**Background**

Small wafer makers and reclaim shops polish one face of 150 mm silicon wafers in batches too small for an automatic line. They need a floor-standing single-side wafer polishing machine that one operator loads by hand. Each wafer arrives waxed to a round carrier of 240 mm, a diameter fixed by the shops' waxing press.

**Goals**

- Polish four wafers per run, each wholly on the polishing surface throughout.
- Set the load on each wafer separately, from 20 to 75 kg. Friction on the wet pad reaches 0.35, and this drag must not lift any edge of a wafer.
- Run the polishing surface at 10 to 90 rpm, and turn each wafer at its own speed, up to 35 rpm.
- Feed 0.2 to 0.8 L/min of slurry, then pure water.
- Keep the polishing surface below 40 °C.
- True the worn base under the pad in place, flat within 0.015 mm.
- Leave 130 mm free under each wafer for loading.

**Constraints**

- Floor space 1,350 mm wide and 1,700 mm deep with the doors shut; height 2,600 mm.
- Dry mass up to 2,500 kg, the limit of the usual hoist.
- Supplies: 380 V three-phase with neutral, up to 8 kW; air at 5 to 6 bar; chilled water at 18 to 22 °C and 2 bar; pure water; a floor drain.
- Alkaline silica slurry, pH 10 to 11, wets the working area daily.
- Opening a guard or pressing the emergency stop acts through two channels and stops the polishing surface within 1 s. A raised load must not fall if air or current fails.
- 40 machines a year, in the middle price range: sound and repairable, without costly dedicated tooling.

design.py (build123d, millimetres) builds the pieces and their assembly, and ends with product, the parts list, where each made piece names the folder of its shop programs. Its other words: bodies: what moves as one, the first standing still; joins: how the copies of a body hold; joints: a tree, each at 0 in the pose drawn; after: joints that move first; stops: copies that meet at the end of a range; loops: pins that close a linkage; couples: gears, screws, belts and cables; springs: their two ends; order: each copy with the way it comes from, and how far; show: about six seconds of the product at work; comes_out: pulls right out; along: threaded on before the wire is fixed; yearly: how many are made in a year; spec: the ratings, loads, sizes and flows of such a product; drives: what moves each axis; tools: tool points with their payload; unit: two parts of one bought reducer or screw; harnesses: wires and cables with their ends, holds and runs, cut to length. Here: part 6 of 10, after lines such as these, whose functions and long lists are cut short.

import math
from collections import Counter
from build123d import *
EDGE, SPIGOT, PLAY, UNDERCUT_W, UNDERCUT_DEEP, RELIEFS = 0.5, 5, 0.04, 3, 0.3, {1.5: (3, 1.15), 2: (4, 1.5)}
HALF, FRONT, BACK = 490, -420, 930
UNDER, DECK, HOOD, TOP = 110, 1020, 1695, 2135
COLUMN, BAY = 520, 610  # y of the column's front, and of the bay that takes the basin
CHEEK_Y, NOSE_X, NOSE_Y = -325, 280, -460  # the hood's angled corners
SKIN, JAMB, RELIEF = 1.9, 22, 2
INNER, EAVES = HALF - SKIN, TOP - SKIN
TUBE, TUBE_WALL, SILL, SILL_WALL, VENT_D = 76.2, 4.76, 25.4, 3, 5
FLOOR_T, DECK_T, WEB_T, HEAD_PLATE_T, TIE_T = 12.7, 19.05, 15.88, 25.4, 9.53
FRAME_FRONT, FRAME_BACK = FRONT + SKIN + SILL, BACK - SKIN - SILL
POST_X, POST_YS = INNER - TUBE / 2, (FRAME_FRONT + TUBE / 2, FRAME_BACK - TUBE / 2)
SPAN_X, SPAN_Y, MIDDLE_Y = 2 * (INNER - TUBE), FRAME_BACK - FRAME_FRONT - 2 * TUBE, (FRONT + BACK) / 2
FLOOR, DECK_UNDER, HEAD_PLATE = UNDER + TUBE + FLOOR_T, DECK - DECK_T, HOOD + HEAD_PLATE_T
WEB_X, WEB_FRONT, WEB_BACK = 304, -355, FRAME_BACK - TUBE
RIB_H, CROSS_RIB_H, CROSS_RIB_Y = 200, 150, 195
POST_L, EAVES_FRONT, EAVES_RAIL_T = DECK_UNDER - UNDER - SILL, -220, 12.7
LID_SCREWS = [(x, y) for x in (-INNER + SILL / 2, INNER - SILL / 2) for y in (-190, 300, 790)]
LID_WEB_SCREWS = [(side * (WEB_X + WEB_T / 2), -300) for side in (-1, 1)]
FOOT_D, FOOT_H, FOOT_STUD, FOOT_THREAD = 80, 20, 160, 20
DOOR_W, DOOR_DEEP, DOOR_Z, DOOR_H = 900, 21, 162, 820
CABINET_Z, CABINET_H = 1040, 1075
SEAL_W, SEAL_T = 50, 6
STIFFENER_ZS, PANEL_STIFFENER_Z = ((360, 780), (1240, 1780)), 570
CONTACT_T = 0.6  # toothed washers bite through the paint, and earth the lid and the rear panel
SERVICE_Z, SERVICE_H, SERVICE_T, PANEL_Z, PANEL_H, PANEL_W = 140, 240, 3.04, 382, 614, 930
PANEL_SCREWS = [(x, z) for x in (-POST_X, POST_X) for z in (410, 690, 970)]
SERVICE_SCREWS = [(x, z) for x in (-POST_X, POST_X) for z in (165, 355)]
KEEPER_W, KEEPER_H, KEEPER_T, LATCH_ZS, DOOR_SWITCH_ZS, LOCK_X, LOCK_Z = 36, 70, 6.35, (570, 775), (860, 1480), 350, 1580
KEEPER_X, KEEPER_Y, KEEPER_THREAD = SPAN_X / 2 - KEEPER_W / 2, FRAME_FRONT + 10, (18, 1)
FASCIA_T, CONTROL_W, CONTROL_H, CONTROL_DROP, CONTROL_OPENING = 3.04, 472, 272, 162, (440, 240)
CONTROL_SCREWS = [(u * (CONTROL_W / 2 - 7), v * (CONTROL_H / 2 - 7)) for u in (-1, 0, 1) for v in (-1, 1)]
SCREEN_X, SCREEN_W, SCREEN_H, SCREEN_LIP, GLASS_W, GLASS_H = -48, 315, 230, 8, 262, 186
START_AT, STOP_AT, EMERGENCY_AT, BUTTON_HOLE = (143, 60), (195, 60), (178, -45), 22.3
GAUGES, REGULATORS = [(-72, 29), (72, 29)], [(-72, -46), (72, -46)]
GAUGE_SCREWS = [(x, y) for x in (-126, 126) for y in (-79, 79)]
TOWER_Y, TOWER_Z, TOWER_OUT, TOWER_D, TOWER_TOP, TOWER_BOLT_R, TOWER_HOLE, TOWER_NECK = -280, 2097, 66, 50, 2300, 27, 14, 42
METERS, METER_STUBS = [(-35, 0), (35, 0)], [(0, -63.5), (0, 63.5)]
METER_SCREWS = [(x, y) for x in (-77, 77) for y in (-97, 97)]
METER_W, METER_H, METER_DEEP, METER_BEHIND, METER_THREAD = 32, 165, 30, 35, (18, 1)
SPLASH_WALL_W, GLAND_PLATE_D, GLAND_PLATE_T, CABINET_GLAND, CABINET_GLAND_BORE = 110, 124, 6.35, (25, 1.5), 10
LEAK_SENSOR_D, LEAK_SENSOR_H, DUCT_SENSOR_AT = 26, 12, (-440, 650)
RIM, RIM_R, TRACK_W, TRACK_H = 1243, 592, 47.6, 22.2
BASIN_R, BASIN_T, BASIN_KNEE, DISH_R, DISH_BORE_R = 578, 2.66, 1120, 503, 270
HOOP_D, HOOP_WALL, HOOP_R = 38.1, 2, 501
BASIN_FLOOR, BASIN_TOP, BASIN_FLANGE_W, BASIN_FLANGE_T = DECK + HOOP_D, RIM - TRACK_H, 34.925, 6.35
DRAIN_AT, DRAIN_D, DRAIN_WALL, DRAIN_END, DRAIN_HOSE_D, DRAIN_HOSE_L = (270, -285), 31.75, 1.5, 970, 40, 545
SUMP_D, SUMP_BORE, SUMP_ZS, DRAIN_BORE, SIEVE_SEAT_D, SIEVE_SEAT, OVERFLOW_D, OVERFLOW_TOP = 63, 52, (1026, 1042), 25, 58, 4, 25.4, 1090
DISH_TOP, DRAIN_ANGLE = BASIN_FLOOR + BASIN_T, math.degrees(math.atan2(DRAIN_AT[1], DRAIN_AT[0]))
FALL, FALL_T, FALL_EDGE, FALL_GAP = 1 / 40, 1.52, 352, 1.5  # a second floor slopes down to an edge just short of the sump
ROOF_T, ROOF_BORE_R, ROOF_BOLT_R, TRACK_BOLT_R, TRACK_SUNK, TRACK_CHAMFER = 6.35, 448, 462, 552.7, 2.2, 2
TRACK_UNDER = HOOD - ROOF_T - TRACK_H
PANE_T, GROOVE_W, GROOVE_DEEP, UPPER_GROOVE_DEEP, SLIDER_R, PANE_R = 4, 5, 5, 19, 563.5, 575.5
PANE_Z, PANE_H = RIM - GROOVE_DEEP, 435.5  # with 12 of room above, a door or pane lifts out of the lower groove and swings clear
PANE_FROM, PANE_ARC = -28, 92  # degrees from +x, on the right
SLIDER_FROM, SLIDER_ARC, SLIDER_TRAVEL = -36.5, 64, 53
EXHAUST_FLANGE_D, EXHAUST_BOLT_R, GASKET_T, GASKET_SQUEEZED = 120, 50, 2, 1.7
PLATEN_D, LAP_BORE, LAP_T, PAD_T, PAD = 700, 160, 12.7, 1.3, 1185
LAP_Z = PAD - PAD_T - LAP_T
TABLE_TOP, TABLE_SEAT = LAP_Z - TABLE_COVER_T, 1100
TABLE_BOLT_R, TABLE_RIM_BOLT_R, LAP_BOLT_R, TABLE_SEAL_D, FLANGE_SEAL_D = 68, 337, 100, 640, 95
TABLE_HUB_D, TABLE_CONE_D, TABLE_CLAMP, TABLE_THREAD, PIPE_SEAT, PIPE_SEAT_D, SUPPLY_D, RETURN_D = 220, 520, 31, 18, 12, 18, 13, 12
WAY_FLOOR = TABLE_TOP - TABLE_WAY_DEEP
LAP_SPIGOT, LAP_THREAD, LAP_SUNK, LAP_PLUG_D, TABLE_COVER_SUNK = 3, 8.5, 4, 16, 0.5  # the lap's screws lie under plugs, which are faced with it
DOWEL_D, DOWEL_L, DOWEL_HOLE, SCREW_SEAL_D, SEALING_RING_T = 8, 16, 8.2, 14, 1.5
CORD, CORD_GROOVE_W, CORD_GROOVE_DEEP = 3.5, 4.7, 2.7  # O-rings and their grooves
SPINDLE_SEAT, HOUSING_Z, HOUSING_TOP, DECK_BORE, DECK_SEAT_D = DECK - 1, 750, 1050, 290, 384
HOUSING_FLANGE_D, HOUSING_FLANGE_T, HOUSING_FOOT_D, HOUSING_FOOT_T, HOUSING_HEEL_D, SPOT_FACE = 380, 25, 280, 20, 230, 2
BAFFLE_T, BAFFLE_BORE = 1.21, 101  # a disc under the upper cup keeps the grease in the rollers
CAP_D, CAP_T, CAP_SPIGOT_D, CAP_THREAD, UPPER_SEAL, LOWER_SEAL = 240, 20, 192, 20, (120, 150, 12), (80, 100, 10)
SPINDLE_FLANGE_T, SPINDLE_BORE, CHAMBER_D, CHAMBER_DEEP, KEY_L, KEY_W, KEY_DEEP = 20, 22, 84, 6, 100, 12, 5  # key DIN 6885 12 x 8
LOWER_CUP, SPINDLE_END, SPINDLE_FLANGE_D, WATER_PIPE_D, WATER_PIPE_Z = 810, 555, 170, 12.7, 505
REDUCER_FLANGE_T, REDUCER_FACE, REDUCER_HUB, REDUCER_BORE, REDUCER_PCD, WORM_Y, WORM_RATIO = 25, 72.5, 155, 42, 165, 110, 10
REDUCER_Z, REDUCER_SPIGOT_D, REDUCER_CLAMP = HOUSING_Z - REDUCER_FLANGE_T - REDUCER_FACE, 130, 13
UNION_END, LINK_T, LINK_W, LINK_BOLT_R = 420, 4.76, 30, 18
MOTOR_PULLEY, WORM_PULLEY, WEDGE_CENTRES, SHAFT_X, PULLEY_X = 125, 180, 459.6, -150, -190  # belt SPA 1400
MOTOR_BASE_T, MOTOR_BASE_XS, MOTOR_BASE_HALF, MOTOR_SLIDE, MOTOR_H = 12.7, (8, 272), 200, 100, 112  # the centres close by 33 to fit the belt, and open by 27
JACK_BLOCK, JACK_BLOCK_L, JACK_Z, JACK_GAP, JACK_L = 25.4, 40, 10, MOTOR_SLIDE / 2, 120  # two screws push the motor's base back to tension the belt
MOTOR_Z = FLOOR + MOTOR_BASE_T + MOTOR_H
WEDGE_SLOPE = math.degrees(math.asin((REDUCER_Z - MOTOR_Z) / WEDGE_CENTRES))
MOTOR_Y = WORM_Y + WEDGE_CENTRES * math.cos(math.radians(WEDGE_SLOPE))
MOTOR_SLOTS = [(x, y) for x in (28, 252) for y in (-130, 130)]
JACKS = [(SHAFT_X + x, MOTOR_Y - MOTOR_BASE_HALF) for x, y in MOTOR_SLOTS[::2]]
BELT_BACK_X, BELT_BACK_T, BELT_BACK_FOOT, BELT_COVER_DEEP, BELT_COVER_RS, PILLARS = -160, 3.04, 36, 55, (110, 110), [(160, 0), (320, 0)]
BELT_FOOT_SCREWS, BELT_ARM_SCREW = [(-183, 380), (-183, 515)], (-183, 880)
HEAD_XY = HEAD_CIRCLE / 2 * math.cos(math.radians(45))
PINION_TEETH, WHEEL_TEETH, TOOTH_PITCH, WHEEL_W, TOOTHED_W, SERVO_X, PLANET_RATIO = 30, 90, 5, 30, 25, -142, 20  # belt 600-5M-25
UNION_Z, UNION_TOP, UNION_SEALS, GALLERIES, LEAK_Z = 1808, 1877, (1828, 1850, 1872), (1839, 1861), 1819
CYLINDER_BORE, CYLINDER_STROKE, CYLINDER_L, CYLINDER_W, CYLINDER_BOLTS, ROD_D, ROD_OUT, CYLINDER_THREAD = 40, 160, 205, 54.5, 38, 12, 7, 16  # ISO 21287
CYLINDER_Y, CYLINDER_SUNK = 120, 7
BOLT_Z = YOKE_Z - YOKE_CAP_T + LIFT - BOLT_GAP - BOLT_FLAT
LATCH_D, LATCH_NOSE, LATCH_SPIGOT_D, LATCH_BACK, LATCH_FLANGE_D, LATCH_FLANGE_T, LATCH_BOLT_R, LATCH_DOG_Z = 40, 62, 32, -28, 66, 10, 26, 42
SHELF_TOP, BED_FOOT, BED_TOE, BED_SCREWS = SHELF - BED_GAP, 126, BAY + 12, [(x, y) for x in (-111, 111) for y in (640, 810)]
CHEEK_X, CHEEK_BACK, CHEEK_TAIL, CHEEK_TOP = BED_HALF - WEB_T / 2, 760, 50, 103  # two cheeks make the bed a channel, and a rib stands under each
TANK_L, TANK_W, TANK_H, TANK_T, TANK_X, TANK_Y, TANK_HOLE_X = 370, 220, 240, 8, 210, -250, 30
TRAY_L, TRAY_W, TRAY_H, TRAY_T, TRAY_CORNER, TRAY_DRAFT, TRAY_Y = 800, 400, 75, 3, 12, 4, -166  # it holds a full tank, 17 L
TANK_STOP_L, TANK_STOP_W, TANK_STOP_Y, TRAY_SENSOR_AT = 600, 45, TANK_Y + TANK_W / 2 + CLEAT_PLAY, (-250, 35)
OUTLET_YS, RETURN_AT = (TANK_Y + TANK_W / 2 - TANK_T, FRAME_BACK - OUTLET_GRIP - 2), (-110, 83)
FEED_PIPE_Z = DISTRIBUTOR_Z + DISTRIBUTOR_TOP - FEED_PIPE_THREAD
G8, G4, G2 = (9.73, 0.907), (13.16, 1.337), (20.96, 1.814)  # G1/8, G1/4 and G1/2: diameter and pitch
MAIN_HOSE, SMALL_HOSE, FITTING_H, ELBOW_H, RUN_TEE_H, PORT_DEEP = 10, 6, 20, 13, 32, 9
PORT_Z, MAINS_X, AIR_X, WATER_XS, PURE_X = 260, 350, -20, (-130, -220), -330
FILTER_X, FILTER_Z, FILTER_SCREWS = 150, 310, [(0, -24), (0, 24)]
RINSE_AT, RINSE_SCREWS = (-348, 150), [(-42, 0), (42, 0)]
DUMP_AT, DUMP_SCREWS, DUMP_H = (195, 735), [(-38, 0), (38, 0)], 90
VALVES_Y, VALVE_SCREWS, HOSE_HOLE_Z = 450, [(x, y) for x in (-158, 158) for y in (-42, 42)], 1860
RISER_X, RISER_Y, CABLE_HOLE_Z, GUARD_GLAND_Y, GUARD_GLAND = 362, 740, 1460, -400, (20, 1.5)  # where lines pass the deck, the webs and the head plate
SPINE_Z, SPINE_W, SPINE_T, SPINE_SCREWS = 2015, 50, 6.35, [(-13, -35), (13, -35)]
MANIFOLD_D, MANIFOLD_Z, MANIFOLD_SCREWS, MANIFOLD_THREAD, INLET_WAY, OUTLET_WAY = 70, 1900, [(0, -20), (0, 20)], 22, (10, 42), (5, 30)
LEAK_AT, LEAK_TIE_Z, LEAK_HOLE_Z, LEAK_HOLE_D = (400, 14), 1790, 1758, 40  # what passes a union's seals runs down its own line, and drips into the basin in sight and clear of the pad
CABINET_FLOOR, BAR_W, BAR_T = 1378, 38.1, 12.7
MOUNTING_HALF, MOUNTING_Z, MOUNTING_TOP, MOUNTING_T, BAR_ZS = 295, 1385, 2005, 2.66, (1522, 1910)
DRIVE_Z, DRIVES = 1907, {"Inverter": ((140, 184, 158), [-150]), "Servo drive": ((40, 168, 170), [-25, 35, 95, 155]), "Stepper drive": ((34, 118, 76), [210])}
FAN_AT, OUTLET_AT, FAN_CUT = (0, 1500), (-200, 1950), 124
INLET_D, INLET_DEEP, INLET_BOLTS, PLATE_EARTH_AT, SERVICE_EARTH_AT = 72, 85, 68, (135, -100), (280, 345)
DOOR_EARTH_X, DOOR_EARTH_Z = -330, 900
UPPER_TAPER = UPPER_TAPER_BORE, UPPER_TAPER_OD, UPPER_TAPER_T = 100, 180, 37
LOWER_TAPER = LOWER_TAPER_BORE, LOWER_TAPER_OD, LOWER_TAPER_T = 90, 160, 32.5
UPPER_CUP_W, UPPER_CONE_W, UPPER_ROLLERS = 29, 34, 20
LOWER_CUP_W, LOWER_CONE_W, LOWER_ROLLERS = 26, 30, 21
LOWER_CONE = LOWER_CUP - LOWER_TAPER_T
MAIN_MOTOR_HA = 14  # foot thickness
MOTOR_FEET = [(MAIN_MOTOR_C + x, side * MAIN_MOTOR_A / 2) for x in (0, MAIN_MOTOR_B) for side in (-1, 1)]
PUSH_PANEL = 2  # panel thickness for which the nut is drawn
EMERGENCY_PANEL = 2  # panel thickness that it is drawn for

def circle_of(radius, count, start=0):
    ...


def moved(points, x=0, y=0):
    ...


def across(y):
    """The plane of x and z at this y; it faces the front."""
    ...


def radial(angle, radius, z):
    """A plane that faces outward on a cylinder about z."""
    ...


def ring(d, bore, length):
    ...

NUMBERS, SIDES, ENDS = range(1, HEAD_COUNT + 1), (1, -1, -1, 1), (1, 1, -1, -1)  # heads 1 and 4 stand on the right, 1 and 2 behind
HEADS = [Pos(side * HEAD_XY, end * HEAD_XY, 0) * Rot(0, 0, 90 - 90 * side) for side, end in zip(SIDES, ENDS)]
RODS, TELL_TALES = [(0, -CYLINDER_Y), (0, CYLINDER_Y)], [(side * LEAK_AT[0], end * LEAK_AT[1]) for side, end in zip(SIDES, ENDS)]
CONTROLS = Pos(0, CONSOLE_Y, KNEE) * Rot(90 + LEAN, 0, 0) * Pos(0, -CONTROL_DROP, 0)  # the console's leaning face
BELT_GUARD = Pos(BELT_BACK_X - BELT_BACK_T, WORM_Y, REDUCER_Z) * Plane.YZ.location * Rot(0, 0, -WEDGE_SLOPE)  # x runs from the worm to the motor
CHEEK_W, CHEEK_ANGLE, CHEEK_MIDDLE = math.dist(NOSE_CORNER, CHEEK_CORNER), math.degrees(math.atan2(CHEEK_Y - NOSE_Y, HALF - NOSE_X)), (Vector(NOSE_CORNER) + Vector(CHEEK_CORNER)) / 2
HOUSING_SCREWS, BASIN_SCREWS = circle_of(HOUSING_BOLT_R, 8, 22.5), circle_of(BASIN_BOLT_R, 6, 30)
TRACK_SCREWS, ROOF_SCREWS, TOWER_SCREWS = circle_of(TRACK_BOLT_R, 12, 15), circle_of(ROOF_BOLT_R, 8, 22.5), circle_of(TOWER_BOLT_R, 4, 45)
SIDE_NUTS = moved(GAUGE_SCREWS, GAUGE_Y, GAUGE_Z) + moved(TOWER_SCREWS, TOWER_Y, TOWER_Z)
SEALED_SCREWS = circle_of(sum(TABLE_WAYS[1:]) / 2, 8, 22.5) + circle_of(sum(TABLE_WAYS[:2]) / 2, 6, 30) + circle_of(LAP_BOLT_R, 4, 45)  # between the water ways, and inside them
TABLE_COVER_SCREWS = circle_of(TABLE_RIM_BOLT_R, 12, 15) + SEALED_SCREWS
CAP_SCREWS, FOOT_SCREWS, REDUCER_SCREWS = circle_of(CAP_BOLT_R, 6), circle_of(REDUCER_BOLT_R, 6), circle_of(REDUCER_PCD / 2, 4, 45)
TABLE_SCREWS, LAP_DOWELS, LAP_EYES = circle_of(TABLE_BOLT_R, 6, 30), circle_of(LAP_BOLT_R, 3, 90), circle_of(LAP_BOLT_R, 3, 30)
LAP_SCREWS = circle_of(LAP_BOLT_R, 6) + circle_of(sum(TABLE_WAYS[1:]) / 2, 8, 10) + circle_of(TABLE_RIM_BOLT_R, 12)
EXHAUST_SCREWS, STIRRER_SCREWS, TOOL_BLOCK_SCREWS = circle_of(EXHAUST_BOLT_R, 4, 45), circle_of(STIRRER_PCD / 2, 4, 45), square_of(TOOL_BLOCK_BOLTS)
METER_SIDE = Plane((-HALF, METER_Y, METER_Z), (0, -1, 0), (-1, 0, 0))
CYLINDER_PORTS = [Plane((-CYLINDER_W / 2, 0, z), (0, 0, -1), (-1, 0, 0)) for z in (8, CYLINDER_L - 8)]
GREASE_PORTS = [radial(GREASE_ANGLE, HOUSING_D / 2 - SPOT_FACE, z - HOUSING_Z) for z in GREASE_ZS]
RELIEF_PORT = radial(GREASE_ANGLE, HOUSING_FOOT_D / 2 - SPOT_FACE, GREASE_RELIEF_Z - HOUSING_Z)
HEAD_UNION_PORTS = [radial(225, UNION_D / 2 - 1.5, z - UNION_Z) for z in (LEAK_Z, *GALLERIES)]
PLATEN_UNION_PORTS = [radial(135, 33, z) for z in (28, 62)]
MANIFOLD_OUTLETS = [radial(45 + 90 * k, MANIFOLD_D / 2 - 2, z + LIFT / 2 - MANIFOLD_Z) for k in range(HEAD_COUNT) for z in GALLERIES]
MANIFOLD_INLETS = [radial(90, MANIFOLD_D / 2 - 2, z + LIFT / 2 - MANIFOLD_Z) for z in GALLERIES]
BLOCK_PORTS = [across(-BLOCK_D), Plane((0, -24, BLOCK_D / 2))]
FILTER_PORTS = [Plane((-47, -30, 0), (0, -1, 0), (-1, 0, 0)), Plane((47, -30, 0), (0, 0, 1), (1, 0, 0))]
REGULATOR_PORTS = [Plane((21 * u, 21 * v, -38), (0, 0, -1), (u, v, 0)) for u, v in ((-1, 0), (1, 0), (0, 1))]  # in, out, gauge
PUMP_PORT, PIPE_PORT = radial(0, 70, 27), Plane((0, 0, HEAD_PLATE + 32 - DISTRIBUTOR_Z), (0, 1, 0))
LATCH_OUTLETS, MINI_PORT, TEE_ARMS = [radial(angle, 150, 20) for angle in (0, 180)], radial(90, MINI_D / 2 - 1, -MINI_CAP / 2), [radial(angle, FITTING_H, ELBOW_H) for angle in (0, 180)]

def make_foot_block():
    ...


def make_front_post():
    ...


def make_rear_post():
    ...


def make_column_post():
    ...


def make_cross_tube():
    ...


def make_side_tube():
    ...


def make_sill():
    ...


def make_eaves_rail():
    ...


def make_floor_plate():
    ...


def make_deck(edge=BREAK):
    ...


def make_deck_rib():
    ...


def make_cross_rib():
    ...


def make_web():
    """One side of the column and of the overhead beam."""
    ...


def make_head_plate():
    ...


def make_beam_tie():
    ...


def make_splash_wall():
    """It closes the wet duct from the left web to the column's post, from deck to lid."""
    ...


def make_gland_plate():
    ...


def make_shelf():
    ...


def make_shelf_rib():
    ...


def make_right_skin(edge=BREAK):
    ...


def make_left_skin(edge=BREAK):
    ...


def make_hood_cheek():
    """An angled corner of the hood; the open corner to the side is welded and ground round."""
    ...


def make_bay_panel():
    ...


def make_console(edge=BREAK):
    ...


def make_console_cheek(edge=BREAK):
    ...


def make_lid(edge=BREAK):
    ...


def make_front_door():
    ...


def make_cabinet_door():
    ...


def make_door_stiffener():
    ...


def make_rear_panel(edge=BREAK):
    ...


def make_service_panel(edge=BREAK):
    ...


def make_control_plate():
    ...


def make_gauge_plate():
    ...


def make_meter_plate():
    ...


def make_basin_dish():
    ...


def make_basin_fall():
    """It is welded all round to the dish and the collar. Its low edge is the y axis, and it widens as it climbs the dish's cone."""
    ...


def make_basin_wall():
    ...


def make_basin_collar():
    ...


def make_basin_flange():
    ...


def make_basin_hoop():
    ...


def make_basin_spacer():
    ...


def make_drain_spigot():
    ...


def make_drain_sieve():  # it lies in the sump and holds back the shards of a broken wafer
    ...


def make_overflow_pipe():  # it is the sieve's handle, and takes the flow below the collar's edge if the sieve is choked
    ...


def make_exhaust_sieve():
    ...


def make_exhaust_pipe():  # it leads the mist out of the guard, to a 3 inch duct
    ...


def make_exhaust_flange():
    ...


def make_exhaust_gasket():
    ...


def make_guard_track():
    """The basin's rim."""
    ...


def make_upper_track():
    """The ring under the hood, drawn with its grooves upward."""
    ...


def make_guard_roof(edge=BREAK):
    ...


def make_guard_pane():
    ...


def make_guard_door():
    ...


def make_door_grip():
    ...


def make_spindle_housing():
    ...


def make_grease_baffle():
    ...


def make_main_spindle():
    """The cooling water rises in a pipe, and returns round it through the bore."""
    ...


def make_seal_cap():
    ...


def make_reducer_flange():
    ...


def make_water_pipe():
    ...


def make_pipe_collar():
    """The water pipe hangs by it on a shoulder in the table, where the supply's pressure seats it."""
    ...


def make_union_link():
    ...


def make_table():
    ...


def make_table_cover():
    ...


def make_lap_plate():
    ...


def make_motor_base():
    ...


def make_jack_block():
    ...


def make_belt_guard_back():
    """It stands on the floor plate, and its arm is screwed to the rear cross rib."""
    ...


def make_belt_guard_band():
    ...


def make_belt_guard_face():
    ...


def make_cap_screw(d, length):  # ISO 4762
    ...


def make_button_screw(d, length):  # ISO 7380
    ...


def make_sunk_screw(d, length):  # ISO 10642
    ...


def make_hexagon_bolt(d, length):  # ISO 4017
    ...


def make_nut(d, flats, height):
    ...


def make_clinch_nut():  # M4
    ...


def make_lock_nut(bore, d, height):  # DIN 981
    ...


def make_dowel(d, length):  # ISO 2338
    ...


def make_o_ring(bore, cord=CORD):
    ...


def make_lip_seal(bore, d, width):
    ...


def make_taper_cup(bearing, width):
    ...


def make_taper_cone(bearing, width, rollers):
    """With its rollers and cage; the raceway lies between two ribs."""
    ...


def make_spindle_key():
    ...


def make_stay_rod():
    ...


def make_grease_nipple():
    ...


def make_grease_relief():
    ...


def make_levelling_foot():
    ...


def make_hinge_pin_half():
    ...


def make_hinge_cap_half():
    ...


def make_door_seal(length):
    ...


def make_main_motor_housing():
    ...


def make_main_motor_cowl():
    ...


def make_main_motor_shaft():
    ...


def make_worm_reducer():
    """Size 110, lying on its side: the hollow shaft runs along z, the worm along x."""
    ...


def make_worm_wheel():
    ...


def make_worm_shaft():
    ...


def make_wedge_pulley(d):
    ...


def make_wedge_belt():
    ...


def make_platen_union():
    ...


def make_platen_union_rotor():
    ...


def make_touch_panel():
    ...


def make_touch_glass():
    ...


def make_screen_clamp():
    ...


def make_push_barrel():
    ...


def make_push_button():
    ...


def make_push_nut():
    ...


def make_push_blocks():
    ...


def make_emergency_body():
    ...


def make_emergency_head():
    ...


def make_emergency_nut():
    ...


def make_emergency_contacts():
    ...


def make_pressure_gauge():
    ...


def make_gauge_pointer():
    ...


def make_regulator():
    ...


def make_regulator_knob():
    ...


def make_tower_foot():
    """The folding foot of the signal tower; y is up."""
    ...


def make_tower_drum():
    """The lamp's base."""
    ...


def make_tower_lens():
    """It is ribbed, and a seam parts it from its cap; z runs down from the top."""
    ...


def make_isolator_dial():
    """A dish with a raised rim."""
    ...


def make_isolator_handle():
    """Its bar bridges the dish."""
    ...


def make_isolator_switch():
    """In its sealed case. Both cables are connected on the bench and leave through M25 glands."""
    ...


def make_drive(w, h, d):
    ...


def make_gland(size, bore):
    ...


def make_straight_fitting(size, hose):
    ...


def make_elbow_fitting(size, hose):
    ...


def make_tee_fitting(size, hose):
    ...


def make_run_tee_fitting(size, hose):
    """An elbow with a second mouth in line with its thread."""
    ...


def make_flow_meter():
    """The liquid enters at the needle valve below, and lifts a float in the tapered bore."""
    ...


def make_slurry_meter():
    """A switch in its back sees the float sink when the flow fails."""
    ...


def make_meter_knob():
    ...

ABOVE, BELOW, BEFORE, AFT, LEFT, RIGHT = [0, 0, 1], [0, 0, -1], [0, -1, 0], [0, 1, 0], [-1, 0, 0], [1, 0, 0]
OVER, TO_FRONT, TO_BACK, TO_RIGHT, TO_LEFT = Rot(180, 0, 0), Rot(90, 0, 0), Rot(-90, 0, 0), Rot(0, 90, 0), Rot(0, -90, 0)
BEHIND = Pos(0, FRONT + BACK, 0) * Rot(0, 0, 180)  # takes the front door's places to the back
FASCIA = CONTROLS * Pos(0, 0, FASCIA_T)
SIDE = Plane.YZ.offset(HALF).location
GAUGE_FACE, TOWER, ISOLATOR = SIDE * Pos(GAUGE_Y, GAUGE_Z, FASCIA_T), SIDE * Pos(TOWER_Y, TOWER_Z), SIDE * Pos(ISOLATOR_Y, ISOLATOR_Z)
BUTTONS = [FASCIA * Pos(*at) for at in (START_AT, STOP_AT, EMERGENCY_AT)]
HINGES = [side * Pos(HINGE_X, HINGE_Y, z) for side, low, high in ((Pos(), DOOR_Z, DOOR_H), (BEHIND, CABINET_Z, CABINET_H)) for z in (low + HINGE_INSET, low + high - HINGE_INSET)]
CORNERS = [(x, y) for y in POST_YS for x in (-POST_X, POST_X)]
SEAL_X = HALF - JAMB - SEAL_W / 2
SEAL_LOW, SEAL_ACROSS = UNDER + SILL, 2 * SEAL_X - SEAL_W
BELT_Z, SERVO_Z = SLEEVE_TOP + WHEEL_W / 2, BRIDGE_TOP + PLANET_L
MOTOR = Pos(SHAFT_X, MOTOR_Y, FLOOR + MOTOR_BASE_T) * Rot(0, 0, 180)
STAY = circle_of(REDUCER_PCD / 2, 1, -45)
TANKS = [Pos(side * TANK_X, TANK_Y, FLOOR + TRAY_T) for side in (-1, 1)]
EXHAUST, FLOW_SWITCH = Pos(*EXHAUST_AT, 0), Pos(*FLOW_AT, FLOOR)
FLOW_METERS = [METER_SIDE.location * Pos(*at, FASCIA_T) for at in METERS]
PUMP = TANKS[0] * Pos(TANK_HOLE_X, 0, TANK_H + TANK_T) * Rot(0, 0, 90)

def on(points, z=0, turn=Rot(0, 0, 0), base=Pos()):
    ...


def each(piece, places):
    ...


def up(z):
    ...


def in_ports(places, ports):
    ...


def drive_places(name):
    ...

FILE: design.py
def drives(name):
    return each(make_drive(*DRIVES[name][0]), drive_places(name))


def fittings(name):
    shape, size, hose, places = FITTINGS[name]
    return each(shape(size, hose), places)


MOUNTING = Plane((0, BAY + SKIN + BAR_T + MOUNTING_T, 0), (-1, 0, 0), (0, 1, 0)).location
KEEPERS = [side * Pos(KEEPER_X, KEEPER_Y, z) * TO_FRONT for side, z in ((Pos(), LATCH_ZS[0]), (Pos(), DOOR_SWITCH_ZS[0]), (BEHIND, LOCK_Z), (Pos(), LATCH_ZS[1]), (BEHIND, DOOR_SWITCH_ZS[1]))]
LOCK, FAN, OUTLET = (BEHIND * Pos(x, FRONT + SKIN, z) * TO_FRONT for x, z in ((LOCK_X, LOCK_Z), FAN_AT, OUTLET_AT))
TAGS = [radial(a, SLIDER_R - PANE_T / 2, TRACK_UNDER - 16).location * OVER for a in (SLIDER_FROM + 2.5, 177.5 - SLIDER_FROM)]
TAGS += [side * Pos(KEEPER_X, FRONT + 2 * SKIN, z) * TO_BACK for side, z in zip((Pos(), BEHIND), DOOR_SWITCH_ZS)]
EARTH_STUDS = [Pos(SPAN_X / 2, POST_YS[1], 1660) * TO_LEFT, Pos(220, BACK - 2 * SKIN, 1600) * TO_FRONT, Pos(PLATE_EARTH_AT[0], WEB_FRONT, 1750) * TO_FRONT,
               across(FRAME_BACK).location * Pos(*SERVICE_EARTH_AT), Pos(-SPAN_X / 2, POST_YS[0], DOOR_EARTH_Z) * TO_RIGHT, Pos(DOOR_EARTH_X, FRONT + 2 * SKIN, DOOR_EARTH_Z) * TO_BACK]
PLATE_STUD = CONTROLS * Pos(*PLATE_EARTH_AT) * OVER
MAINS_INLET, AIR_INLET, PURE_INLET = (Pos(x, FRAME_BACK + SERVICE_T, PORT_Z) * TO_BACK for x in (MAINS_X, AIR_X, PURE_X))
BLOCKS, FILTER = on([(x, FRAME_BACK) for x in WATER_XS], PORT_Z), Pos(FILTER_X, FRAME_BACK, FILTER_Z)
VALVES, RINSE, PLATEN_UNION = Pos(0, VALVES_Y, HEAD_PLATE), Pos(*RINSE_AT, FLOOR), up(UNION_END) * Rot(0, 0, -45)
LATCHES = [Plane((side * WEB_X, head.position.Y, BOLT_Z), (0, -side, 0), (-side, 0, 0)).location for head, side in zip(HEADS, SIDES)]
LATCH_CYLINDERS = [latch * up(LATCH_BACK) for latch in LATCHES]
LATCH_PORTS = [Pos(port.position) * Rot(0, 0, 90) for port in in_ports(LATCH_CYLINDERS, [MINI_PORT])]
CYLINDERS = [head * Pos(*rod, HEAD_PLATE) * Rot(0, 0, 180) for head, side, end in zip(HEADS, SIDES, ENDS) for rod in RODS[::side * end]]  # each head's inner one first; the ports face the webs
LIFT_PORTS, LOAD_PORTS = (in_ports(CYLINDERS, [port]) for port in CYLINDER_PORTS)
UNIONS = [Pos(head.position) * Rot(0, 0, 90 * k) for k, head in enumerate(HEADS)]  # the ports face the manifold
SERVOS = [Pos((head * Pos(SERVO_X, 0, SERVO_Z)).position) * Rot(0, 0, 90 - 90 * end) for head, end in zip(HEADS, ENDS)]  # the leads face the middle
SPINE_ENDS = [Pos(0, WEB_FRONT + TIE_T + SPINE_T, SPINE_Z) * Rot(0, 0, 180) * TO_FRONT, Pos(0, BAY + SKIN - TIE_T - SPINE_T, SPINE_Z) * TO_FRONT]
FLANK, GLAND_PLATE, DUMP = WEB_X + WEB_T, Pos(-WEB_X, RISER_Y, CABLE_HOLE_Z) * TO_RIGHT, Pos(*DUMP_AT, FLOOR)
LEAK_SENSORS = [Pos(*moved([TRAY_SENSOR_AT], 0, TANK_STOP_Y)[0], FLOOR + TRAY_T), Pos(*DUCT_SENSOR_AT, DECK)]
TIE_MOUNTS = {  # what each is stuck to, where, the way it faces, the way its lines run
    "water front": ("Floor plate-1", (-270, 330, FLOOR), ABOVE, AFT), "water rear": ("Floor plate-1", (-270, 570, FLOOR), ABOVE, AFT), "slurry floor": ("Floor plate-1", (-366, 450, FLOOR), ABOVE, AFT),
    "mains rear": ("Floor plate-1", (360, 650, FLOOR), ABOVE, BEFORE), "mains front": ("Floor plate-1", (380, 200, FLOOR), ABOVE, BEFORE),
    "left rib": ("Deck rib-1", (-FLANK, 740, 880), LEFT, ABOVE), "left low": ("Web-1", (-FLANK, 740, 1250), LEFT, ABOVE), "left high": ("Web-1", (-FLANK, 700, 1620), LEFT, ABOVE),
    "air rib": ("Deck rib-2", (FLANK, 770, 900), RIGHT, ABOVE), "air low": ("Web-2", (FLANK, 800, 1280), RIGHT, ABOVE), "air high": ("Web-2", (FLANK, 800, 1620), RIGHT, ABOVE),
    "cross rib": ("Cross rib-1", (0, -CROSS_RIB_Y - WEB_T / 2, 870), BEFORE, RIGHT), "rib front": ("Deck rib-2", (FLANK, 0, 840), RIGHT, AFT), "rib rear": ("Deck rib-2", (FLANK, 500, 840), RIGHT, AFT),
    "riser": ("Web-2", (FLANK, 720, 1200), RIGHT, ABOVE), "cabinet": ("Cabinet floor-1", (130, 770, CABINET_FLOOR), ABOVE, LEFT), "shelf": ("Shelf-1", (-195, 800, SHELF_TOP), ABOVE, LEFT),
    "console": ("Beam tie-1", (50, WEB_FRONT, 1930), BEFORE, ABOVE), "signals": ("Web-1", (-WEB_X, 780, 1850), RIGHT, BELOW),
    "cylinders rear": ("Head plate-1", (0, 275, HEAD_PLATE), ABOVE, BEFORE), "cylinders front": ("Head plate-1", (0, 120, HEAD_PLATE), ABOVE, BEFORE),
    "cylinders left": ("Head plate-1", (-160, 0, HEAD_PLATE), ABOVE, LEFT), "cylinders right": ("Head plate-1", (160, 0, HEAD_PLATE), ABOVE, RIGHT), "pure water": ("Floor plate-1", (-330, 500, FLOOR), ABOVE, BEFORE),
    **{f"cylinder face {n}": (f"Lift cylinder-{2 * n - 1}", tuple((place * Pos(-CYLINDER_W / 2, 0, 100)).position), list(-Plane(place).x_dir), ABOVE) for n, place in zip(NUMBERS, CYLINDERS[::2])},
    **{f"leak {n}": (f"Lift cylinder-{2 * n - 1}", (side * HEAD_XY, end * (HEAD_XY - CYLINDER_Y - CYLINDER_W / 2), LEAK_TIE_Z), [0, -end, 0], [side, 0, 0]) for n, side, end in zip(NUMBERS, SIDES, ENDS)},
    **{f"{name} {n}": (web, (side * FLANK, y, BOLT_Z), [side, 0, 0], BEFORE) for n, web, side in ((1, "Web-2", 1), (2, "Web-1", -1))
       for name, y in (("latch feed", 340), ("link rear", 55), ("link front", -55))},
    "beam": ("Beam tie-1", (250, WEB_FRONT, 2060), BEFORE, LEFT), "cabinet switch": ("Web-1", (-WEB_X, 805, 1570), RIGHT, ABOVE),
    "mains side": ("Front post-2", (POST_X, FRAME_FRONT + TUBE, 430), AFT, ABOVE), "slurry side": ("Rear post-1", (-POST_X, FRAME_BACK - TUBE, 480), BEFORE, ABOVE),
    "door post": ("Column post-2", (SPAN_X / 2, 870, 1560), LEFT, BELOW), "door": ("Cabinet door-1", (300, BACK - 2 * SKIN, 1500), BEFORE, ABOVE),
}
FITTINGS = {  # shape, thread, hose, places
    "Cylinder tee": (make_run_tee_fitting, G8, SMALL_HOSE, [place for lift, load, side, end in zip(LIFT_PORTS[::2], LOAD_PORTS[::2], SIDES, ENDS) for place in (lift * Rot(0, 0, -90 * side * end), load)]),
    "Cylinder fitting": (make_straight_fitting, G8, SMALL_HOSE, in_ports(CYLINDERS[1::2], CYLINDER_PORTS)),
    "Latch tee": (make_tee_fitting, G8, SMALL_HOSE, LATCH_PORTS[:2]),
    "Latch elbow": (make_elbow_fitting, G8, SMALL_HOSE, LATCH_PORTS[2:]),
    "Regulator elbow": (make_elbow_fitting, G8, SMALL_HOSE, in_ports(on(REGULATORS, base=GAUGE_FACE), REGULATOR_PORTS)),
    "Filter elbow": (make_elbow_fitting, G4, MAIN_HOSE, in_ports([FILTER], FILTER_PORTS)),
    "Head water fitting": (make_straight_fitting, G8, SMALL_HOSE, in_ports([union * up(UNION_Z) for union in UNIONS], HEAD_UNION_PORTS)),
    "Manifold outlet": (make_straight_fitting, G8, SMALL_HOSE, in_ports([up(MANIFOLD_Z)], MANIFOLD_OUTLETS)),
    "Manifold inlet": (make_straight_fitting, G4, MAIN_HOSE, in_ports([up(MANIFOLD_Z)], MANIFOLD_INLETS)),
    "Leak fitting": (make_elbow_fitting, G8, SMALL_HOSE, [Pos(*at, HEAD_PLATE) * Rot(0, 0, 90 + 90 * side) for at, side in zip(TELL_TALES, SIDES)]),
    "Block fitting": (make_straight_fitting, G4, MAIN_HOSE, in_ports(BLOCKS, BLOCK_PORTS)),
    "Platen water fitting": (make_straight_fitting, G2, MAIN_HOSE, in_ports([PLATEN_UNION], PLATEN_UNION_PORTS)),
    "Pump fitting": (make_run_tee_fitting, G2, MAIN_HOSE, in_ports([PUMP], [PUMP_PORT])),
    "Slurry elbow": (make_elbow_fitting, G4, MAIN_HOSE, [up(FEED_PIPE_Z) * PIPE_PORT.location, TANKS[0] * Pos(*RETURN_AT, TANK_H + TANK_T)]),
}


if __name__ == "__main__":
    assembly = Compound(children=[
        up(FLOOR - FLOOR_T) * make_floor_plate(),  # Floor plate-1
        *each(make_foot_block(), on(CORNERS, UNDER)),  # Foot block
        *each(make_front_post(), on(CORNERS[:2], UNDER + SILL)),  # Front post
        *each(make_rear_post(), on(CORNERS[2:], UNDER + SILL)),  # Rear post
        *each(make_column_post(), on(CORNERS[2:], DECK)),  # Column post
        *each(make_cross_tube(), [Pos(0, POST_YS[k], z + TUBE / 2) * (TO_LEFT if z == DECK else TO_RIGHT) for k, z in ((0, UNDER), (1, UNDER), (0, DECK_UNDER - TUBE), (1, DECK_UNDER - TUBE), (1, DECK), (1, EAVES - TUBE))]),  # Cross tube
        *each(make_side_tube(), [Pos(x, MIDDLE_Y, z + TUBE / 2) * TO_FRONT for z in (UNDER, DECK_UNDER - TUBE) for x in (-POST_X, POST_X)]),  # Side tube
        *each(make_sill(), on([(0, FRAME_FRONT - SILL / 2), (0, FRAME_BACK + SILL / 2)], UNDER + SILL / 2, TO_RIGHT)),  # Sill
        up(DECK_UNDER) * make_deck(),  # Deck-1
        *each(make_deck_rib(), on([(-WEB_X - WEB_T, MIDDLE_Y), (WEB_X, MIDDLE_Y)], DECK_UNDER)),  # Deck rib
        *each(make_cross_rib(), on([(0, -CROSS_RIB_Y), (0, CROSS_RIB_Y)], DECK_UNDER)),  # Cross rib
        *each(make_web(), on([(-WEB_X - WEB_T, 0), (WEB_X, 0)], DECK)),  # Web
        up(HOOD) * make_head_plate(),  # Head plate-1
        *each(make_beam_tie(), on([(0, WEB_FRONT), (0, BAY + SKIN - TIE_T)], HEAD_PLATE)),  # Beam tie
        Pos(-FLANK, WEB_BACK, DECK) * make_splash_wall(),  # Splash wall-1
        GLAND_PLATE * make_gland_plate(),  # Gland plate-1
        GLAND_PLATE * up(GLAND_PLATE_T) * make_gland(CABINET_GLAND[0], CABINET_GLAND_BORE),  # Cabinet gland-1
        Pos(0, BAY, SHELF_TOP) * make_shelf(),  # Shelf-1
        *each(make_shelf_rib(), on([(-CHEEK_X, BAY), (CHEEK_X, BAY)], DECK)),  # Shelf rib
        *each(make_eaves_rail(), on([(side * (INNER - SILL / 2), EAVES_FRONT) for side in (-1, 1)], EAVES)),  # Eaves rail
        *each(make_levelling_foot(), on(CORNERS)),  # Levelling foot
        *each(make_nut(FOOT_THREAD, 30, 10), on(CORNERS, UNDER - 10)),  # Foot nut

        Pos() * make_right_skin(),  # Right skin-1
        Pos() * make_left_skin(),  # Left skin-1
        *each(make_hood_cheek(), [Pos(side * CHEEK_MIDDLE.X, CHEEK_MIDDLE.Y, (HOOD + EAVES) / 2) * Rot(0, 0, side * CHEEK_ANGLE) * Rot(0, 90 - 90 * side, 0) for side in (-1, 1)]),  # Hood cheek
        Pos(0, BAY, DECK) * make_bay_panel(),  # Bay panel-1
        Pos(0, NOSE_Y, HOOD) * make_console(),  # Console-1
        *each(make_console_cheek(), on([(-NOSE_X, NOSE_Y), (NOSE_X - SKIN, NOSE_Y)], HOOD)),  # Console cheek
        up(EAVES) * make_lid(),  # Lid-1
        *each(ring(10, 5.3, CONTACT_T), on(LID_SCREWS + LID_WEB_SCREWS, TOP) + [Pos(x, FRAME_BACK + SKIN, z) * TO_BACK for x, z in PANEL_SCREWS]),  # Contact washer
        *each(make_button_screw(5, 10), on(LID_SCREWS + LID_WEB_SCREWS, TOP + CONTACT_T)),  # Lid screw
        Pos(0, FRONT + SKIN, DOOR_Z) * make_front_door(),  # Front door-1
        BEHIND * Pos(0, FRONT + SKIN, CABINET_Z) * make_cabinet_door(),  # Cabinet door-1
        *each(make_door_stiffener(), [side * Pos(0, FRONT + 2 * SKIN, z) * TO_BACK for side, heights in zip((Pos(), BEHIND), STIFFENER_ZS) for z in heights] + [Pos(0, FRAME_BACK, PANEL_STIFFENER_Z) * TO_FRONT]),  # Door stiffener
        *each(make_clinch_nut(), on(SIDE_NUTS, -SKIN, OVER, SIDE) + on(METER_SCREWS, -SKIN, OVER, METER_SIDE.location) + on(CONTROL_SCREWS, -SKIN, OVER, CONTROLS)),  # Clinch nut
        *each(make_hinge_pin_half(), HINGES),  # Hinge pin half
        *each(make_hinge_cap_half(), HINGES),  # Hinge cap half
        *each(make_door_seal(DECK_UNDER - SEAL_LOW), on([(-SEAL_X, FRAME_FRONT), (SEAL_X, FRAME_FRONT)], (DECK_UNDER + SEAL_LOW) / 2, TO_RIGHT)),  # Front seal strip
        *each(make_door_seal(EAVES - DECK), on([(-SEAL_X, FRAME_FRONT), (SEAL_X, FRAME_FRONT)], (EAVES + DECK) / 2, TO_RIGHT, BEHIND)),  # Cabinet seal strip
        *each(make_door_seal(SEAL_ACROSS), [side * Pos(0, FRAME_FRONT, z + SEAL_W / 2) for side, z in ((Pos(), SEAL_LOW), (Pos(), DECK_UNDER - SEAL_W), (BEHIND, DECK), (BEHIND, EAVES - SEAL_W))]),  # Cross seal strip
        Pos(0, FRAME_BACK, PANEL_Z) * make_rear_panel(),  # Rear panel-1
        Pos(0, FRAME_BACK, SERVICE_Z) * make_service_panel(),  # Service panel-1
        *each(make_button_screw(5, 10), [Pos(x, FRAME_BACK + SKIN + CONTACT_T, z) * TO_BACK for x, z in PANEL_SCREWS] + [Pos(x, FRAME_BACK + SERVICE_T, z) * TO_BACK for x, z in SERVICE_SCREWS]),  # Rear panel screw

        CONTROLS * make_control_plate(),  # Control plate-1
        *each(make_button_screw(4, 8), on(CONTROL_SCREWS, base=FASCIA) + on(GAUGE_SCREWS, base=GAUGE_FACE) + on(METER_SCREWS, FASCIA_T, base=METER_SIDE.location)),  # Fascia screw
        FASCIA * Pos(SCREEN_X, 0) * make_touch_panel(),  # Touch panel-1
        FASCIA * Pos(SCREEN_X, 0) * make_touch_glass(),  # Touch glass-1
        FASCIA * Pos(SCREEN_X, 0) * make_screen_clamp(),  # Screen clamp-1
        *each(make_push_barrel(), BUTTONS[:2]),  # Button barrel
        *each(make_push_nut(), on([START_AT, STOP_AT], PUSH_PANEL - FASCIA_T, base=FASCIA)),  # Button nut
        *each(make_push_blocks(), BUTTONS[:2]),  # Button contacts
        BUTTONS[0] * make_push_button(),  # Start button-1
        BUTTONS[1] * make_push_button(),  # Stop button-1
        BUTTONS[2] * make_emergency_body(),  # Emergency stop body-1
        BUTTONS[2] * make_emergency_head(),  # Emergency stop head-1
        BUTTONS[2] * up(EMERGENCY_PANEL - FASCIA_T) * make_emergency_nut(),  # Emergency stop nut-1
        BUTTONS[2] * make_emergency_contacts(),  # Emergency stop contacts-1
        GAUGE_FACE * up(-FASCIA_T) * make_gauge_plate(),  # Gauge plate-1
        *each(make_pressure_gauge(), on(GAUGES, base=GAUGE_FACE)),  # Pressure gauge
        *each(make_gauge_pointer(), on(GAUGES, base=GAUGE_FACE)),  # Gauge pointer
        *each(make_regulator(), on(REGULATORS, base=GAUGE_FACE)),  # Air regulator
        *each(make_regulator_knob(), on(REGULATORS, base=GAUGE_FACE)),  # Regulator knob
        *each(make_nut(28, 34, 6), on(REGULATORS, base=GAUGE_FACE)),  # Regulator nut
        METER_SIDE.location * make_meter_plate(),  # Meter plate-1
        FLOW_METERS[0] * make_slurry_meter(),  # Slurry meter-1
        FLOW_METERS[0] * Pos(*METER_STUBS[0]) * make_meter_knob(),  # Slurry meter knob-1
        FLOW_METERS[1] * make_flow_meter(),  # Water meter-1
        FLOW_METERS[1] * Pos(*METER_STUBS[0]) * make_meter_knob(),  # Water meter knob-1
        *each(make_nut(METER_THREAD[0], 24, 5), [place for meter in FLOW_METERS for place in on(METER_STUBS, -FASCIA_T, OVER, meter)]),  # Meter nut
        TOWER * make_tower_foot(),  # Tower foot-1
        Pos(HALF + TOWER_OUT, TOWER_Y, TOWER_Z + TOWER_NECK) * make_tower_drum(),  # Tower body-1
        Pos(HALF + TOWER_OUT, TOWER_Y, TOWER_TOP) * OVER * make_tower_lens(),  # Tower lens-1
        *each(make_button_screw(4, 12), on(TOWER_SCREWS, 8, base=TOWER)),  # Tower screw
        ISOLATOR * make_isolator_dial(),  # Isolator dial-1
        ISOLATOR * make_isolator_handle(),  # Isolator handle-1
        ISOLATOR * make_isolator_switch(),  # Isolator switch-1

        up(BASIN_FLOOR) * make_basin_dish(),  # Basin dish-1
        up(BASIN_KNEE) * make_basin_wall(),  # Basin wall-1
        up(BASIN_FLOOR + BASIN_T) * make_basin_collar(),  # Basin collar-1
        Rot(0, 0, DRAIN_ANGLE) * Pos(FALL_EDGE, 0, DISH_TOP) * Rot(0, math.degrees(math.atan(FALL)), 0) * make_basin_fall(),  # Basin fall-1
        up(BASIN_TOP) * make_basin_flange(),  # Basin flange-1
        up(DECK + HOOP_D / 2) * make_basin_hoop(),  # Basin hoop-1
        *each(make_basin_spacer(), on(BASIN_SCREWS, DECK)),  # Basin spacer
        *each(make_cap_screw(8, 55), on(BASIN_SCREWS, BASIN_FLOOR + BASIN_T)),  # Basin screw
        Pos(*DRAIN_AT, DRAIN_END) * make_drain_spigot(),  # Drain spigot-1
        Pos(*DRAIN_AT, DISH_TOP - SIEVE_SEAT) * make_drain_sieve(),  # Drain sieve-1
        Pos(*DRAIN_AT, DISH_TOP - SIEVE_SEAT) * make_overflow_pipe(),  # Overflow pipe-1
        EXHAUST * up(HOOD) * make_exhaust_pipe(),  # Exhaust pipe-1
        EXHAUST * up(HOOD) * make_exhaust_sieve(),  # Exhaust sieve-1
        EXHAUST * up(HEAD_PLATE) * make_exhaust_gasket(),  # Exhaust gasket-1
        EXHAUST * up(HEAD_PLATE + GASKET_SQUEEZED) * make_exhaust_flange(),  # Exhaust flange-1
        *each(make_cap_screw(5, 16), on(EXHAUST_SCREWS, HEAD_PLATE + GASKET_SQUEEZED + LINK_T, base=EXHAUST)),  # Exhaust screw
        up(BASIN_TOP) * make_guard_track(),  # Guard track-1
        up(HOOD - ROOF_T) * Rot(0, 180, 0) * make_upper_track(),  # Upper track-1
        up(HOOD - ROOF_T) * make_guard_roof(),  # Guard roof-1

        *each(make_sunk_screw(5, 25), on(TRACK_SCREWS, RIM - TRACK_SUNK)),  # Rim screw
        *each(make_sunk_screw(5, 25), on(TRACK_SCREWS, TRACK_UNDER + TRACK_SUNK, OVER)),  # Track screw
        *each(make_button_screw(6, 16), on(ROOF_SCREWS, HOOD - ROOF_T, OVER)),  # Roof screw
        *each(make_guard_pane(), [up(PANE_Z) * Rot(0, 0, a) for a in (PANE_FROM, 180 - PANE_FROM - PANE_ARC)]),  # Guard pane
        *each(make_guard_door(), [up(PANE_Z) * Rot(0, 0, a) for a in (SLIDER_FROM, 180 - SLIDER_FROM - SLIDER_ARC)]),  # Guard door
        *each(make_door_grip(), [Rot(0, 0, a) * Pos(SLIDER_R + PANE_T / 2, 0, (RIM + TRACK_UNDER) / 2) for a in (SLIDER_FROM + 1.1, 178.9 - SLIDER_FROM)]),  # Door grip

        up(HOUSING_Z) * make_spindle_housing(),  # Spindle housing-1
        *each(make_cap_screw(12, 40), on(HOUSING_SCREWS, SPINDLE_SEAT + HOUSING_FLANGE_T)),  # Housing screw
        *each(make_grease_nipple(), [up(HOUSING_Z) * port.location for port in GREASE_PORTS]),  # Grease nipple
        up(HOUSING_Z) * RELIEF_PORT.location * make_grease_relief(),  # Grease relief-1
        up(HOUSING_TOP - UPPER_TAPER_T - BAFFLE_T) * make_grease_baffle(),  # Grease baffle-1
        up(TABLE_SEAT) * make_main_spindle(),  # Main spindle-1
        up(HOUSING_TOP - UPPER_TAPER_T) * make_taper_cup(UPPER_TAPER, UPPER_CUP_W),  # Upper bearing cup-1
        up(HOUSING_TOP - UPPER_TAPER_T) * make_taper_cone(UPPER_TAPER, UPPER_CONE_W, UPPER_ROLLERS),  # Upper bearing cone-1
        up(LOWER_CUP) * OVER * make_taper_cup(LOWER_TAPER, LOWER_CUP_W),  # Lower bearing cup-1
        up(LOWER_CUP) * OVER * make_taper_cone(LOWER_TAPER, LOWER_CONE_W, LOWER_ROLLERS),  # Lower bearing cone-1
        up(LOWER_CONE) * OVER * make_lock_nut(90, 120, 16),  # Spindle lock nut-1
        up(HOUSING_TOP) * make_seal_cap(),  # Seal cap-1
        up(HOUSING_TOP + CAP_T - UPPER_SEAL[2]) * make_lip_seal(*UPPER_SEAL),  # Upper lip seal-1
        *each(make_cap_screw(8, 35), on(CAP_SCREWS, HOUSING_TOP + CAP_T)),  # Seal cap screw
        up(HOUSING_Z - REDUCER_FLANGE_T) * make_reducer_flange(),  # Reducer flange-1
        up(HOUSING_Z + SPIGOT) * OVER * make_lip_seal(*LOWER_SEAL),  # Lower lip seal-1
        *each(make_cap_screw(10, 40), on(FOOT_SCREWS, HOUSING_Z + HOUSING_FOOT_T)),  # Reducer flange screw
        *each(make_cap_screw(10, 25), on(REDUCER_SCREWS, HOUSING_Z - REDUCER_FLANGE_T + REDUCER_CLAMP)),  # Reducer screw
        up(REDUCER_Z) * make_worm_reducer(),  # Worm reducer-1
        up(REDUCER_Z) * make_worm_wheel(),  # Worm wheel-1
        Pos(SHAFT_X, WORM_Y, REDUCER_Z) * make_worm_shaft(),  # Worm shaft-1
        radial(90, REDUCER_BORE / 2 - KEY_DEEP, REDUCER_Z).location * make_spindle_key(),  # Spindle key-1
        Pos(PULLEY_X, WORM_Y, REDUCER_Z) * Plane.YZ.location * make_wedge_pulley(WORM_PULLEY),  # Worm pulley-1
        Pos(PULLEY_X, MOTOR_Y, MOTOR_Z) * Plane.YZ.location * make_wedge_pulley(MOTOR_PULLEY),  # Motor pulley-1
        Pos(PULLEY_X, WORM_Y, REDUCER_Z) * Plane.YZ.location * Rot(0, 0, -WEDGE_SLOPE) * make_wedge_belt(),  # Wedge belt-1
        MOTOR * make_main_motor_housing(),  # Main motor-1
        MOTOR * make_main_motor_cowl(),  # Main motor cowl-1
        MOTOR * make_main_motor_shaft(),  # Main motor shaft-1
        Pos(SHAFT_X, MOTOR_Y, FLOOR) * make_motor_base(),  # Motor base-1
        *each(ring(16, 10.5, 1), on(moved(MOTOR_FEET, SHAFT_X, MOTOR_Y), FLOOR + MOTOR_BASE_T + MAIN_MOTOR_HA)),  # Motor washer
        *each(make_hexagon_bolt(10, 25), on(moved(MOTOR_FEET, SHAFT_X, MOTOR_Y), FLOOR + MOTOR_BASE_T + MAIN_MOTOR_HA + 1)),  # Motor bolt
        *each(ring(24, 13, 2.5), on(moved(MOTOR_SLOTS, SHAFT_X, MOTOR_Y), FLOOR + MOTOR_BASE_T)),  # Motor base washer
        *each(make_hexagon_bolt(12, 30), on(moved(MOTOR_SLOTS, SHAFT_X, MOTOR_Y), FLOOR + MOTOR_BASE_T + 2.5)),  # Motor base bolt
        *each(make_jack_block(), on(moved(JACKS, 0, -JACK_GAP), FLOOR)),  # Jack block
        *each(make_cap_screw(12, JACK_L), on(moved(JACKS, 0, -JACK_L), FLOOR + JACK_Z, TO_FRONT)),  # Jack screw
        Pos(BELT_BACK_X, 0, FLOOR) * make_belt_guard_back(),  # Belt guard back-1
        *each(make_cap_screw(8, 16), [*on(BELT_FOOT_SCREWS, FLOOR + BELT_BACK_T), Pos(BELT_ARM_SCREW[0], CROSS_RIB_Y + WEB_T / 2 + BELT_BACK_T, BELT_ARM_SCREW[1]) * TO_BACK]),  # Belt guard bolt
        *each(make_nut(6, 10, BELT_COVER_DEEP), on(PILLARS, -BELT_COVER_DEEP, base=BELT_GUARD)),  # Belt guard pillar
        BELT_GUARD * make_belt_guard_band(),  # Belt guard band-1
        BELT_GUARD * up(-BELT_COVER_DEEP) * make_belt_guard_face(),  # Belt guard face-1
        *each(make_button_screw(6, 12), on(PILLARS, BELT_BACK_T, base=BELT_GUARD) + on(PILLARS, -BELT_COVER_DEEP - SKIN, OVER, BELT_GUARD)),  # Belt guard screw
        PLATEN_UNION * make_platen_union(),  # Platen union-1
        up(SPINDLE_END) * make_platen_union_rotor(),  # Platen union rotor-1
        PLATEN_UNION * make_union_link(),  # Union link-1
        *each(make_cap_screw(6, 12), on(circle_of(LINK_BOLT_R, 2, -45), UNION_END - LINK_T, OVER)),  # Union link screw
        Pos(*STAY[0], REDUCER_Z - REDUCER_FACE + 14) * make_stay_rod(),  # Union stay-1
        *each(make_nut(10, 16, 8.4), on(STAY, REDUCER_Z - REDUCER_FACE, OVER) + on(STAY, UNION_END) + on(STAY, UNION_END - LINK_T, OVER)),  # Stay nut
        up(WATER_PIPE_Z) * make_water_pipe(),  # Water pipe-1
        up(WAY_FLOOR - PIPE_SEAT) * make_pipe_collar(),  # Pipe collar-1
        up(TABLE_SEAT) * make_table(),  # Table-1
        up(TABLE_SEAT - CORD_GROOVE_DEEP / 2) * make_o_ring(FLANGE_SEAL_D),  # Flange seal-1
        *each(ring(18, 12.2, SEALING_RING_T), on(TABLE_SCREWS, TABLE_SEAT + TABLE_CLAMP)),  # Table sealing ring
        *each(make_cap_screw(12, 50), on(TABLE_SCREWS, TABLE_SEAT + TABLE_CLAMP + SEALING_RING_T)),  # Table screw
        up(TABLE_TOP - CORD_GROOVE_DEEP / 2) * make_o_ring(TABLE_SEAL_D),  # Table seal-1
        *each(make_o_ring(SCREW_SEAL_D), on(SEALED_SCREWS, TABLE_TOP - CORD_GROOVE_DEEP / 2)),  # Cover seal
        up(TABLE_TOP) * make_table_cover(),  # Table cover-1
        *each(make_sunk_screw(8, 25), on(TABLE_COVER_SCREWS, LAP_Z - TABLE_COVER_SUNK)),  # Table cover screw
        *each(make_dowel(DOWEL_D, DOWEL_L), on(LAP_DOWELS, LAP_Z - DOWEL_L / 2)),  # Lap dowel
        up(LAP_Z) * make_lap_plate(),  # Lap plate-1
        *each(make_sunk_screw(6, 16), on(LAP_SCREWS, LAP_Z + LAP_T - LAP_SUNK)),  # Lap screw
